**Background**

Fitters of lamps, signs and light panels need a cable hanger kit that hangs a load close under the ceiling. Ceilings are flat or sloped, and the load has to be levelled after it is up, often by one person on a ladder. The kit is sold without ceiling screws. We expect to make 500,000 a year.

We are a small-metalware firm. In house or nearby we have moulding, casting, wire forming, milling, turning, welding, presswork, heat treatment, plating and painting, and we buy standard parts from catalogues.

**Goals**

- Carry 100 N steadily for years, and hold 400 N without letting go.
- Hang the load at least 130 mm below the ceiling at the longest setting, and shorten by at least 50 mm.
- Set the length by hand, without tools and without cutting the cable. The setting must hold as soon as the hand lets go.
- With the load lifted, free the cable for lengthening with a finger force of no more than 8 N. Expect about 20 adjustments in a lifetime.
- Keep the loaded cable straight on ceilings sloped up to 45°.

**Constraints**

- Fixing: two 3 mm ceiling screws, 28 mm apart. Fitters already own the drilling jig, which can be turned any way on the ceiling.
- Load end: slips over an open hook up to 15 mm across.
- For longer drops, fitters substitute their own steel cable of 1.0 to 1.5 mm. The length setting must accept it.
- On a flat ceiling, everything except the cable and its load end fits in 45 × 25 mm and reaches no more than 40 mm down.
- Mass of the kit: 25 g at most.
- Dry indoor rooms; the kit stays in view.

The designer's answer:

## What the load and the ladder ask for

The steady load is 100 N and the proof load 400 N. The fitter has one hand on the load, so the lock must close by itself and open with a finger. On a slope the load also pulls along the ceiling, which loads the uphill screw more than the downhill one.

The height limit of 40 mm rules out a long adjuster. At least 50 mm of spare cable must go somewhere, and it can't go straight up.

## Choosing how to hold, tilt and shed the cable

| Choice | Option | Verdict |
|---|---|---|
| Length lock | Turnbuckle | 50 mm of travel needs over 50 mm of thread; the limit is 40 mm |
| | Clamp screw | Holds only once someone tightens it |
| | Cam lever | Holds only once someone closes it |
| | **Balls in a cone** | Locks when feeding stops; the load tightens it |
| Slope | Fixed block | At 45° the loaded cable bends over the block's edge |
| | Ball socket | Encloses the body where spare cable must leave |
| | **Body pivoting in a bracket** | Straight cable, if the bracket is turned to the slope |
| Spare cable | Out of the top | The body's rear is 4.5 mm from a flat ceiling |
| | **Out of the side, below the pivot** | Needs a ramp inside |

## The rope and its loop

The rope is 7 × 7 stainless, 1.2 mm. With wire of 1,570 N/mm², a rope of this make-up breaks at about 0.36 × 1.2² × 1,570 = 810 N. A 1.0 mm rope gives about 565 N, which leaves less for damage at the balls and the crimp. A 1.5 mm rope is (1.5/1.2)⁴ = 2.4 times as stiff to push round the ramp.

The loop is 21 mm wide on its centreline, so 19.8 mm inside. A crimped aluminium sleeve closes it.

## Three balls on a 12° cone

A spring pushes the plunger toward the nose. The plunger carries three 2.5 mm balls down the cone until they bite the rope.

- **Grip:** a ball between rope and cone can roll, so it wedges at half the cone's 12°. At 100 N the balls press with 100/tan 6° = 951 N in all, or 317 N each. Rope and cone must each give a friction of tan 6° = 0.11. They should exceed that, but it needs a test.
- **Bedding in:** the balls dent the brass. At a hardness of about 1,200 N/mm², 317 N needs 0.26 mm² of contact, a dent 0.034 mm deep. That costs 0.16 mm of plunger travel, and about 0.64 mm at 400 N. The plunger has 1.5 mm of outward travel left on 1.2 mm rope, and 1.0 mm on 1.0 mm rope. How much of this the rope's own flattening takes has to be worked out, since the balls stop tightening once the plunger seats.
- **Release:** a 2 mm press puts the balls in the straight 6.8 mm bore. They then stand 6.8 − 2 × 2.5 = 1.8 mm apart, which frees 1.5 mm rope too.
- **Spring:** 0.5 mm wire, 6 mm outside, three active coils, about 1.1 N/mm. From 8.7 mm free it gives 3.5 N at 5.5 mm and 5.7 N at 3.5 mm. Five coils with unground ends are solid at 3 mm.

## Turning the spare end aside

A lathe can't cut a curved ramp inside the body, so the ramp is on a separate guide plug. The plug also seats the spring and stops the plunger. The ramp has a 15 mm radius and starts at 22° to the rope's axis. It leads to a 4.2 mm side hole, 4 mm below the pivot. The passage is about 2 mm at its narrowest, beside the spring.

The hole is turned 25° from the swing plane. The 1.2 mm rope reaches the line of the cheek's inner face 9.7 mm out, and the cheek ends at 9.25 mm. It then passes wide of the ceiling screw.

## Body and bracket in 40 mm

The body is 10 mm across and 24 mm long, with the pivot 20 mm above the nose. A 12 mm bar would add π/4 × (12² − 10²) × 24 × 0.0085 = 7 g and break the mass limit.

The body's rear corner is √(5² + 4²) = 6.4 mm from the pivot. The bracket's base is 7.3 mm from it, so the corner passes at any angle. With the body at 90°, 2.3 mm remains for the ceiling screws' heads.

The bracket's ears are the weak section. At about 31° of slope the uphill screw takes √(50² + (100 × 8.5/28)²) = 58.5 N. Its lever to the cheek's edge is 14 − 9.25 = 4.75 mm. On a section of 9.2 × 1.2 mm that gives 126 N/mm², against a yield of at least 140 for DC01. A 1.0 mm sheet would reach 181. Thickness tolerance and the pull along the ceiling can bring the surface of 1.2 mm sheet to yield too, but a flat section folds only at 1.5 × 140 = 210.

The cheeks are 12.8 mm across and the nut is 4 mm high. A 16 mm screw is too short, so the pivot is an M3 × 20, which stands 3.2 mm past the nut.

## Pieces and how they are made

| Piece | Material | Process | What it asks of the shape |
|---|---|---|---|
| Bracket | DC01 steel, 1.2 mm, nickel | Progressive die | One thickness; 0.6 mm bend radius; ears no wider than the flat between the bends |
| Body | C360 brass, nickel | Bar lathe, then one drilling jig | Bores that widen toward the rear, for one chucking |
| Plunger | C360 brass, nickel | Bar lathe, then an indexing jig | Radial pockets, all at one height |
| Guide plug | Zinc | Hot-chamber die casting | 0.8° draft; groove open toward the nose; one slide for the pivot hole |
| Spring | 304 stainless wire | Automatic coiling | Closed ends; clear of solid when pressed |
| Rope, sleeve | Stainless; soft aluminium | Bought; rope cut with fused ends | Catalogue sizes |
| Balls, M3 screw, lock nut | Steel | Bought | Standard sizes |

At 500,000 a year, dedicated dies and jigs are justified for the first four.

## Building it from the nose up

1. Stand the body on its nose, over a hole that clears the plunger.
2. Put the balls in the plunger inside a loading sleeve, and push the plunger out of it into the body.
3. Drop in the spring. Press in the plug, on a fixture that turns its groove to the side hole.
4. Put the body between the cheeks, pass the screw through, and run the nut up to the cheek and no further, so that the body swings freely.
5. Thread the rope through the sleeve and back, and crimp it.
6. Feed the free end into the plunger and pull-test samples.

## Check against the brief

- **100 N steady:** met on paper for the bracket, with 126 N/mm² in its ears, which fold at 210. Grip and crimp over years are to be tested.
- **400 N without letting go:** to be tested. The ears will bend at this load, as 4 × 126 = 504 N/mm² is far over 210, the body may bulge at the balls, and neither the crimp nor the grip is proven. Before release the bracket needs thicker sheet, unless a sum shows that the folded ears still hold, and the body's wall at the balls has to be worked out.
- **Drop of 130 mm:** met, 150 mm from ceiling to hook.
- **Shortening by 50 mm:** met, 59 mm before the rope's tail meets the plunger.
- **By hand, no cutting, holds at once:** to be tested, both feeding and grip. On a rough flat ceiling the spare end may stick and need a finger to lead it aside.
- **Finger force of 8 N:** to be tested. The spring takes 5.7 N at the end of the stroke, and freeing wedged balls may add to it.
- **20 adjustments:** to be tested, because the balls dent the cone.
- **Slope of 45°:** met, with swing to near 90°. The bracket must be turned so that the side hole faces uphill.
- **Screws 28 mm apart:** met, with 3.5 mm holes.
- **15 mm hook:** met, 19.8 mm.
- **Cable of 1.0 to 1.5 mm:** met for fit; grip is to be tested. The spare end of 1.5 mm rope may keep a slight curl.
- **45 × 25 × 40 mm:** met, 38.5 × 22.4 × 34 mm with the plunger fully out.
- **25 g:** met, 21 g.
- **Dry rooms, in view:** met with nickel, zinc, aluminium and stainless surfaces. There are no seals.

One danger remains, and with it a need is missed, that the kit keeps hold of the load while it is lengthened: nothing stops a user who presses the plunger and keeps pulling from drawing the rope right out, and the load then falls. Before release, the spare end must get a removable stop, too thick to pass back through the body and tested under load, and enough extra rope to keep the drop and the shortening. From the foot of the ramp to the outside of the body the rope runs about 8 mm, so it must grow by 8 mm and the stop's own length. Without that, the shortening falls from 59 mm to 51 mm less the stop's length, which is too little with any stop over 1 mm long.

Three things about the stop have to be worked out: how it grips rope of 1.0 to 1.5 mm firmly enough to catch a falling load, how it slides along a flat ceiling as the rope is fed in, and whether the buyer counts it as cable, since it stands outside the 45 × 25 mm once the load is raised. The model still lacks both the stop and the extra rope.

design.py (build123d, millimetres) builds the pieces and their assembly, and ends with product, the parts list, where each made piece names the folder of its shop programs. Its other words: bodies: what moves as one, the first standing still; joins: how the copies of a body hold; joints: a tree, each at 0 in the pose drawn; after: joints that move first; holds_by: the pair that keeps a setting, or hand, or load; flexible: thin and springy; stops: copies that meet at the end of a range; followers: pushed along until they touch; springs: their two ends; order: each copy with the way it comes from, and how far; show: about six seconds of the product at work; stands: false if it is held, hung or bolted down; mounted: what a wall, door or bench holds; comes_out: pulls right out; bends: pressed aside as the other moves; in_place: wound, tied or threaded where it sits; carries: the load of its use; yearly: how many are made in a year; spec: the ratings, loads, sizes and flows of such a product.

FILE: design.py
from math import acos, atan2, cos, hypot, radians, sin, tan

from build123d import *


# Wire rope, 7 x 7, right-hand lay, ends fused; heights are measured from the body's nose
ROPE_D = 1.2
ROPE_LAY = 8
STRANDS = 6
ROPE_VALLEY = 0.1
ROPE_END = 11  # at the foot of the ramp
SLEEVE_DROP = 78
LOOP_LENGTH = 37
LOOP_WIDTH = 21
TAIL_LENGTH = 15
TAIL_LIFT = 1.4
LEGS_MEET = 3  # above the sleeve

# Figure-eight sleeve, as pressed: the slit between the legs is shut and the channels close to the strands' valleys
SLEEVE_LENGTH = 7.5
LOBE_D = 3.1
LEG_SPACING = 2.1
WAIST_R = 0.4

# Gripper body
BODY_D = 10
BODY_LENGTH = 24
NOSE_D = 8.3
NOSE_R = 0.5
TAPER_LENGTH = 8.5
TAPER_BLEND_R = 20
EDGE = 0.2
PIVOT_Z = 20
PIVOT_HOLE = 3.2  # close clearance for M3, ISO 273
NOSE_BORE = 5
NOSE_LAND = 1.5
CONE_ANGLE = 12  # half-angle
MAIN_BORE = 6.8
SEAT_Z = 13.5
REAR_BORE = 8
EXIT_D = 4.2  # side exit for the spare rope
EXIT_Z = 16
EXIT_ANGLE = 25  # from uphill toward the far cheek, so that the rope misses the ceiling screw's head

# Plunger and balls
PLUNGER_PLAY = 0.1
TIP_PROUD = 4
STROKE = 2
TAKE_UP = 1.5  # outward travel left for thin rope and for bedding in under load
HEAD_D = 6.6
HEAD_TOP = 7
GUIDE_D = 4.4  # the spring's spigots, on plunger and plug
GUIDE_TOP = 8
ROPE_BORE = 1.8  # for rope of 1 to 1.5 mm
BALL_D = 2.5
BALL_COUNT = 3
POCKET_D = 2.6

# Spring: 1.9 N with no rope, 3.5 N on the rope, 5.7 N pressed home
SPRING_D = 6
SPRING_WIRE = 0.5
SPRING_COILS = 3
SPRING_FREE = 8.7

# Guide plug: seats the spring, stops the plunger, turns the rope out of the side exit and backs the body's wall at the pivot
PLUG_D = 7.9
PLUG_HOLE = 3.4  # medium clearance for M3, ISO 273
PILOT_D = 6.7  # centres the ramp's foot on the rope bore
PILOT_LENGTH = 1
DRAFT = 0.8
RIB_COUNT = 4  # crush ribs, which hold the plug until the pivot screw pins it
RIB_D = 1.2
RIB_LENGTH = 3
RIB_LEAD = 0.4
RIB_CRUSH = 0.05
RAMP_R = 15
RAMP_ENTRY = 22  # to the rope's axis
GROOVE_WIDTH = 2.4
GROOVE_FLARE = 4

# Bracket
SHEET = 1.2
BEND_R = 0.6
DIE_ROLL = 0.3  # the rounded rim of the blanked cheeks
BRACKET_LENGTH = 38.5
MOUNT_SPACING = 28
MOUNT_HOLE = 3.5  # for 3 mm ceiling screws
CHEEK_GAP = 10.4
CHEEK_WIDTH = 18.5
CHEEK_TIP_R = 4.7
PIVOT_DROP = 8.5
SLOPE = 24  # of the ceiling
SWING = 99  # each way from square, to an ear; on a ceiling the fixing screws' heads end it near 90

# Pivot screw ISO 7045 M3 and lock nut ISO 10511 M3; the nut is run up to the cheek and no further
THREAD_D = 3
SCREW_LENGTH = 20
SCREW_HEAD_D = 5.6
SCREW_HEAD_H = 2.4
SCREW_CROWN_R = 5
SCREW_RIM_R = 0.8
RECESS_SPAN = 3.6
RECESS_WIDTH = 0.9
RECESS_DEPTH = 1.8
RECESS_FLANK = 60
RECESS_TAPER = 10
RECESS_ANGLE = 45
NUT_AF = 5.5
NUT_HEX_H = 2.4
NUT_H = 4
NUT_RIM_R = 0.4

CONE_SLOPE = tan(radians(CONE_ANGLE))
CONE_TOP = NOSE_LAND + (MAIN_BORE - NOSE_BORE) / 2 / CONE_SLOPE
TIP_D = NOSE_BORE - PLUNGER_PLAY
HEAD_START = NOSE_LAND + TAKE_UP - PLUNGER_PLAY / 2 / CONE_SLOPE
HEAD_CONE_TOP = HEAD_START + (HEAD_D - TIP_D) / 2 / CONE_SLOPE
RAMP_FOOT = GUIDE_TOP + STROKE
RAMP_CENTRE = (RAMP_R * cos(radians(RAMP_ENTRY)) - GROOVE_WIDTH / 2, 0, RAMP_FOOT - RAMP_R * sin(radians(RAMP_ENTRY)))
SPRING_TOP = SEAT_Z - PILOT_LENGTH
SPRING_FITTED = SPRING_TOP - HEAD_TOP
BALL_ORBIT = (ROPE_D + BALL_D) / 2
BALL_Z = NOSE_LAND + (BALL_ORBIT + BALL_D / 2 / cos(radians(CONE_ANGLE)) - NOSE_BORE / 2) / CONE_SLOPE
BALL_ANGLES = [360 * i / BALL_COUNT for i in range(BALL_COUNT)]
BALL_LIFT = (MAIN_BORE - BALL_D) / 2 - BALL_ORBIT
EAR_WIDTH = CHEEK_GAP - 2 * BEND_R
CHEEK_FACE = CHEEK_GAP / 2 + SHEET
BEND_OUT = BEND_R + SHEET
SLEEVE_BOTTOM = -SLEEVE_DROP - SLEEVE_LENGTH
NOSE_HEIGHT = LOOP_LENGTH - SLEEVE_BOTTOM + ROPE_D / 2
PIVOT_HEIGHT = NOSE_HEIGHT + PIVOT_Z
FEED_OUT = ROPE_END + TIP_PROUD
FEED_IN = SLEEVE_DROP - TAIL_LENGTH - TIP_PROUD + STROKE


def make_bracket():
    """The ceiling face lies on z = 0 and the cheeks hang below it."""
    with BuildPart() as bracket:
        with BuildSketch():
            SlotOverall(BRACKET_LENGTH, EAR_WIDTH)
            with GridLocations(MOUNT_SPACING, 0, 2, 1):
                Circle(MOUNT_HOLE / 2, mode=Mode.SUBTRACT)
        extrude(amount=-SHEET)
        with BuildSketch(Plane.YZ):
            with Locations((EAR_WIDTH / 2, -BEND_OUT)):
                Circle(BEND_OUT)
                Circle(BEND_R, mode=Mode.SUBTRACT)
                Rectangle(BEND_OUT, BEND_OUT, align=Align.MIN, mode=Mode.INTERSECT)
        extrude(amount=CHEEK_WIDTH / 2, both=True)
        with BuildSketch(Plane.XZ.offset(-CHEEK_FACE)):
            x, drop = flank_end()
            with BuildLine():
                Polyline((-x, -drop), (-CHEEK_WIDTH / 2, -BEND_OUT), (CHEEK_WIDTH / 2, -BEND_OUT), (x, -drop))
                RadiusArc((x, -drop), (-x, -drop), CHEEK_TIP_R)
            make_face()
            with Locations((0, -PIVOT_DROP)):
                Circle(PIVOT_HOLE / 2, mode=Mode.SUBTRACT)
        extrude(amount=SHEET, dir=(0, -1, 0))
        fillet(bracket.faces().sort_by(Axis.Y)[-1].outer_wire().edges().sort_by(Axis.Z)[:-1], DIE_ROLL)
        mirror(about=Plane.XZ)
    return bracket.part


def flank_end():
    """Where a cheek's straight flank runs into its round tip: half-width and drop below the ceiling."""
    run, rise = CHEEK_WIDTH / 2, PIVOT_DROP - BEND_OUT
    angle = acos(CHEEK_TIP_R / hypot(run, rise)) - atan2(rise, run)
    return CHEEK_TIP_R * cos(angle), PIVOT_DROP + CHEEK_TIP_R * sin(angle)


def make_body():
    """The nose lies on z = 0."""
    rear, main = REAR_BORE / 2, MAIN_BORE / 2
    with BuildPart() as body:
        with BuildSketch(Plane.XZ) as section:
            Polygon((rear, BODY_LENGTH), (rear, SEAT_Z), (main, SEAT_Z), (main, CONE_TOP), (NOSE_BORE / 2, NOSE_LAND),
                    (NOSE_BORE / 2, 0), (NOSE_D / 2, 0), (BODY_D / 2, TAPER_LENGTH), (BODY_D / 2, BODY_LENGTH), align=None)
            fillet(section.vertices().sort_by_distance((NOSE_D / 2, 0, 0))[0], NOSE_R)
            fillet(section.vertices().sort_by_distance((BODY_D / 2, TAPER_LENGTH, 0))[0], TAPER_BLEND_R)
            chamfer(section.vertices().sort_by_distance((main, SEAT_Z, 0))[0], EDGE)
            chamfer(section.vertices().group_by(Axis.Y)[-1], EDGE)
        revolve()
        with Locations(Plane.XZ * Pos(0, PIVOT_Z)):
            Hole(PIVOT_HOLE / 2)
        with BuildSketch(Plane.YZ.rotated((0, 0, EXIT_ANGLE))):
            with Locations((0, EXIT_Z)):
                Circle(EXIT_D / 2)
        extrude(amount=BODY_D, mode=Mode.SUBTRACT)
    return body.part


def make_plunger():
    """Drawn where it grips, with the body's nose on z = 0."""
    bore = ROPE_BORE / 2
    with BuildPart() as plunger:
        with BuildSketch(Plane.XZ) as section:
            Polygon((bore, -TIP_PROUD), (TIP_D / 2, -TIP_PROUD), (TIP_D / 2, HEAD_START), (HEAD_D / 2, HEAD_CONE_TOP),
                    (HEAD_D / 2, HEAD_TOP), (GUIDE_D / 2, HEAD_TOP), (GUIDE_D / 2, GUIDE_TOP), (bore, GUIDE_TOP), align=None)
            chamfer(section.vertices().group_by(Axis.Y)[0], EDGE)
        revolve()
        with BuildSketch(*[Plane.YZ.rotated((0, 0, angle)) for angle in BALL_ANGLES]):
            with Locations((0, BALL_Z)):
                Circle(POCKET_D / 2)
        extrude(amount=HEAD_D, mode=Mode.SUBTRACT)
    return plunger.part


def make_ball():
    with BuildPart() as ball:
        Sphere(BALL_D / 2)
    return ball.part


def make_spring():
    with BuildPart() as spring:
        with BuildSketch():
            Circle(SPRING_D / 2)
            Circle(SPRING_D / 2 - SPRING_WIRE, mode=Mode.SUBTRACT)
        extrude(amount=SPRING_FITTED)
    return spring.part


def make_plug():
    """Drawn in its seat, with the body's nose on z = 0. The ramp is the round floor of a groove that opens toward the exit."""
    ramp = Rot(0, 0, EXIT_ANGLE) * Pos(RAMP_CENTRE)
    with BuildPart() as plug:
        with BuildSketch(Plane.XY.offset(BODY_LENGTH)):
            with PolarLocations((REAR_BORE - RIB_D) / 2 + RIB_CRUSH, RIB_COUNT, 180 / RIB_COUNT):
                Circle(RIB_D / 2)
        extrude(amount=-RIB_LENGTH)
        chamfer(plug.edges().group_by(Axis.Z)[0], RIB_LEAD)
        for d, top, bottom in ((PLUG_D, BODY_LENGTH, SEAT_Z), (PILOT_D, SEAT_Z, SPRING_TOP), (GUIDE_D, SPRING_TOP, RAMP_FOOT)):
            with BuildSketch(Plane.XY.offset(top)):
                Circle(d / 2)
            extrude(amount=bottom - top, taper=DRAFT)
        with BuildSketch(ramp):
            with BuildLine():
                floor = CenterArc((RAMP_R - GROOVE_WIDTH / 2, 0), GROOVE_WIDTH / 2, GROOVE_FLARE - 90, 180 - 2 * GROOVE_FLARE)
                flanks = [PolarLine(floor @ end, RAMP_R / 2, 180 + flare) for end, flare in ((0, GROOVE_FLARE), (1, -GROOVE_FLARE))]
                Line(flanks[0] @ 1, flanks[1] @ 1)
            make_face()
        revolve(axis=ramp.y_axis, mode=Mode.SUBTRACT)
        with Locations(Plane.XZ * Pos(0, PIVOT_Z)):
            Hole(PLUG_HOLE / 2)
    return plug.part


def make_sleeve():
    with BuildPart() as sleeve:
        with BuildSketch():
            with GridLocations(LEG_SPACING, 0, 2, 1):
                Circle(LOBE_D / 2)
        extrude(amount=SLEEVE_LENGTH)
        fillet(sleeve.edges().filter_by(Axis.Z).filter_by_position(Axis.X, -WAIST_R, WAIST_R), WAIST_R)
        with GridLocations(LEG_SPACING, 0, 2, 1):
            Hole(ROPE_D / 2 - ROPE_VALLEY)
    return sleeve.part


def make_rope():
    """Down from the gripper, through the sleeve, round the loop and back; the tail crosses in front."""
    leg, top, down, up = LEG_SPACING / 2, -SLEEVE_DROP, (0, 0, -1), (0, 0, 1)
    radius = LOOP_WIDTH / 2
    centre = SLEEVE_BOTTOM - LOOP_LENGTH + radius
    with BuildLine() as path:
        Line((0, 0, ROPE_END), (0, 0, top + TAIL_LENGTH))
        Spline((0, 0, top + TAIL_LENGTH), (leg / 2, 0, top + LEGS_MEET), (leg, 0, top), tangents=[down, down])
        Line((leg, 0, top), (leg, 0, SLEEVE_BOTTOM))
        Spline((leg, 0, SLEEVE_BOTTOM), (radius, 0, centre), tangents=[down, down], tangent_scalars=[0.25, 1])
        ThreePointArc((radius, 0, centre), (0, 0, centre - radius), (-radius, 0, centre))
        Spline((-radius, 0, centre), (-leg, 0, SLEEVE_BOTTOM), tangents=[up, up], tangent_scalars=[1, 0.25])
        Line((-leg, 0, SLEEVE_BOTTOM), (-leg, 0, top))
        Spline((-leg, 0, top), (-ROPE_D / 2, -TAIL_LIFT / 2, top + LEGS_MEET), (0, -TAIL_LIFT, top + TAIL_LENGTH / 2),
               (leg, -TAIL_LIFT, top + TAIL_LENGTH), tangents=[up, (leg, 0, TAIL_LENGTH / 2)])
    with BuildSketch() as strands:
        with BuildLine():
            Spline([Vector(ROPE_D / 2 - ROPE_VALLEY * (i % 2), 0).rotate(Axis.Z, 180 * i / STRANDS) for i in range(2 * STRANDS)], periodic=True)
        make_face()
    line, skin = path.wire(), []  # the strands are swept one full twist at a time
    lays = round(line.length / ROPE_LAY)

    def frame(turns):
        way = line % (turns / lays)
        return Plane(line @ (turns / lays), way.cross(Vector(0, 1, 0)), way) * Rot(0, 0, 360 * turns)

    for lay in range(lays):
        frames = [frame(lay + i / 8) for i in range(9)]
        core = Spline([f.position for f in frames], tangents=[line % (lay / lays), line % ((lay + 1) / lays)])
        helix = Spline([(f * Pos(ROPE_D / 2, 0)).position for f in frames])
        skin.append(sweep(frames[0] * strands.face(), core, binormal=helix).faces().sort_by(SortBy.AREA)[-1])
    return Solid(Shell([frame(0) * strands.face(), *skin, frame(lays) * strands.face()]))


def make_screw():
    with BuildPart() as screw:
        with BuildSketch(Plane.XZ) as section:
            with Locations((0, SCREW_HEAD_H - SCREW_CROWN_R)):
                Circle(SCREW_CROWN_R)
            Rectangle(SCREW_HEAD_D / 2, SCREW_HEAD_H + EDGE, align=Align.MIN, mode=Mode.INTERSECT)
            fillet(section.vertices().group_by(Axis.X)[-1].sort_by(Axis.Y)[-1], SCREW_RIM_R)
            Rectangle(THREAD_D / 2, SCREW_LENGTH, align=(Align.MIN, Align.MAX))
            chamfer(section.vertices().group_by(Axis.Y)[0].sort_by(Axis.X)[-1], EDGE)
        revolve()
        for angle in (RECESS_ANGLE, RECESS_ANGLE + 90):
            with BuildSketch(Plane.XZ.rotated((0, 0, angle))):
                with Locations((0, SCREW_HEAD_H)):
                    Trapezoid(RECESS_SPAN, RECESS_DEPTH, RECESS_FLANK, rotation=180, align=(Align.CENTER, Align.MIN))
            extrude(amount=RECESS_WIDTH / 2, both=True, mode=Mode.SUBTRACT)
        with BuildSketch(Plane.XY.offset(SCREW_HEAD_H)):
            Rectangle(2 * RECESS_WIDTH, 2 * RECESS_WIDTH, rotation=RECESS_ANGLE + 45)
        extrude(amount=-RECESS_DEPTH, taper=RECESS_TAPER, mode=Mode.SUBTRACT)
    return screw.part


def make_nut():
    with BuildPart() as nut:
        with BuildSketch():
            RegularPolygon(NUT_AF / 2, 6, major_radius=False)
        extrude(amount=NUT_HEX_H)
        with BuildSketch():
            Circle(NUT_AF / 2 - EDGE)
        extrude(amount=NUT_H)
        fillet(nut.edges().sort_by(Axis.Z)[-1], NUT_RIM_R)
        Hole(THREAD_D / 2)
    return nut.part


if __name__ == "__main__":
    nose, pivot, ball = Pos(0, 0, NOSE_HEIGHT), Pos(0, 0, PIVOT_HEIGHT), make_ball()
    assembly = Compound(children=[
        pivot * Rot(0, -SLOPE, 0) * Pos(0, 0, PIVOT_DROP) * make_bracket(),  # Bracket-1
        pivot * Pos(0, -CHEEK_FACE, 0) * Rot(90, 0, 0) * make_screw(),  # Pivot screw-1
        pivot * Pos(0, CHEEK_FACE, 0) * Rot(-90, 0, 0) * make_nut(),  # Lock nut-1
        nose * make_body(),  # Body-1
        nose * make_plunger(),  # Plunger-1
        *[nose * Rot(0, 0, angle) * Pos(BALL_ORBIT, 0, BALL_Z) * ball for angle in BALL_ANGLES],  # Ball
        nose * Pos(0, 0, HEAD_TOP) * make_spring(),  # Spring-1
        nose * make_plug(),  # Guide plug-1
        nose * make_rope(),  # Wire rope-1
        nose * Pos(0, 0, SLEEVE_BOTTOM) * make_sleeve(),  # Sleeve-1
    ])

BALLS = {f"Ball-{i + 1}": [cos(radians(angle)), sin(radians(angle)), 0] for i, angle in enumerate(BALL_ANGLES)}
product = {
    "name": "Cable hanger kit with pivoting ceiling bracket",
    "yearly": 500000,
    "pieces": {
        "Bracket": {"folder": "bracket", "material": "steel DC01", "finish": "nickel"},
        "Body": {"folder": "body", "material": "brass C360", "finish": "nickel"},
        "Plunger": {"folder": "plunger", "material": "brass C360", "finish": "nickel"},
        "Spring": {"folder": "spring", "material": "stainless steel 304", "finish": "stainless steel"},  # hard-drawn spring wire
        "Guide plug": {"folder": "plug", "material": "zinc", "finish": "zinc"},
        "Sleeve": {"bought": f"double-barrel crimp sleeve for {ROPE_D} mm wire rope, soft aluminium", "material": "aluminium", "finish": "aluminium"},
        "Ball": {"bought": f"BALL {BALL_D}"},
        "Pivot screw": {"bought": f"ISO7045 M{THREAD_D}x{SCREW_LENGTH}", "finish": "yellow zinc"},
        "Lock nut": {"bought": f"ISO10511 M{THREAD_D}", "finish": "yellow zinc"},
        "Wire rope": {"bought": f"stainless steel wire rope 7x7, {ROPE_D} mm", "material": "stainless steel 304", "finish": "grey steel", "grams": 1.3, "flexible": True},
    },
    "bodies": {
        "bracket": ["Bracket-1", "Pivot screw-1", "Lock nut-1"],
        "gripper": ["Body-1", "Guide plug-1", "Spring-1"],
        "plunger": ["Plunger-1"],
        **{ball.lower(): [ball] for ball in BALLS},
        "rope": ["Wire rope-1", "Sleeve-1"],
    },
    "joins": [["Body-1", "Guide plug-1", "press"], ["Sleeve-1", "Wire rope-1", "crimp"]],
    "joints": [
        {"name": "swing", "type": "hinge", "on": "bracket", "moves": "gripper", "at": [0, 0, PIVOT_HEIGHT], "axis": [0, 1, 0],
         "range": [-SWING - SLOPE, SWING - SLOPE], "holds_by": "load"},
        # At 0 the balls wedge on the rope; with the rope out, the plunger goes on and seats in the cone
        {"name": "release", "type": "slide", "on": "gripper", "moves": "plunger", "at": [0, 0, NOSE_HEIGHT], "axis": [0, 0, 1],
         "range": [-TAKE_UP, STROKE], "after": {"feed": -FEED_OUT}},
        *[{"name": f"{ball} lift", "type": "slide", "on": "plunger", "moves": ball.lower(), "at": [0, 0, NOSE_HEIGHT + BALL_Z], "axis": way,
           "range": [-TAKE_UP * CONE_SLOPE, BALL_LIFT]} for ball, way in BALLS.items()],
        # Only drawing out needs the release: rope that is pushed in lifts the plunger itself. All three balls hold it
        {"name": "feed", "type": "slide", "on": "gripper", "moves": "rope", "at": [0, 0, NOSE_HEIGHT], "axis": [0, 0, 1],
         "range": [-FEED_OUT, FEED_IN], "after": {"release": STROKE}, "comes_out": True, "holds_by": ["Ball-1", "Wire rope-1"]},
    ],
    # The cone drives the balls inward; they lie loose in their pockets, and it is the rope that parts them again
    "followers": [{"joint": f"{ball} lift", "between": [ball, "Body-1"], "toward": 1} for ball in BALLS],
    "stops": [
        {"joint": "swing", "at": -SWING - SLOPE, "between": ["Body-1", "Bracket-1"]},
        {"joint": "swing", "at": SWING - SLOPE, "between": ["Body-1", "Bracket-1"]},
        {"joint": "release", "at": -TAKE_UP, "between": ["Plunger-1", "Body-1"]},
        {"joint": "release", "at": STROKE, "between": ["Plunger-1", "Guide plug-1"]},
        {"joint": "feed", "at": FEED_IN, "between": ["Wire rope-1", "Plunger-1"]},
    ],
    "bends": [["Wire rope-1", "Guide plug-1"], ["Wire rope-1", "Bracket-1"]],
    "springs": [{"copy": "Spring-1", "from": ["plunger", [0, 0, NOSE_HEIGHT + HEAD_TOP]], "to": ["gripper", [0, 0, NOSE_HEIGHT + SPRING_TOP]]}],
    "order": [
        {"put": ["Bracket-1"]},
        {"group": "gripper", "steps": [
            {"put": ["Body-1"]},
            {"group": "cage", "steps": [  # a loading sleeve keeps the balls in their pockets
                {"put": ["Plunger-1"]},
                *[{"put": [ball], "from": way, "travel": 5} for ball, way in BALLS.items()]]},
            {"put": ["@cage"], "from": [0, 0, 1], "travel": 30},
            {"put": ["Spring-1"], "from": [0, 0, 1], "travel": 20},
            {"put": ["Guide plug-1"], "from": [0, 0, 1], "travel": 20}]},  # on a fixture that turns its groove to the exit
        {"put": ["@gripper"], "from": [0, 0, -1], "travel": 20},
        {"put": ["Pivot screw-1"], "from": [0, -1, 0], "travel": 20},
        {"put": ["Lock nut-1"], "from": [0, 1, 0], "travel": 10},
        {"group": "loop", "steps": [{"put": ["Sleeve-1"]}, {"put": ["Wire rope-1"], "in_place": "threaded"}]},
        {"put": ["@loop"], "from": [0, 0, -1], "travel": 25},
    ],
    "show": [
        {"move": {"swing": 40}, "seconds": 0.8},
        {"move": {"swing": -85}, "seconds": 1.4},
        {"move": {"swing": -SLOPE}, "seconds": 0.8},
        {"move": {"release": STROKE}, "seconds": 0.5},
        {"move": {"feed": -5}, "seconds": 0.5},
        {"move": {"feed": 7}, "seconds": 0.8},
        {"move": {"feed": 0}, "seconds": 0.5},
        {"move": {"release": 0}, "seconds": 0.4},
        {"move": {"swing": 0}, "seconds": 0.5},
    ],
    "carries": [{"on": ["Wire rope-1"], "newtons": 100}],
    "stands": False,
    "mounted": ["Bracket-1"],  # by two ceiling screws, which are not part of the kit
    "spec": {"grams": 21, "mates": [["Bracket-1", f"holes {MOUNT_SPACING}"]], "loads": [{"joint": "release", "newtons": 100}]},
}
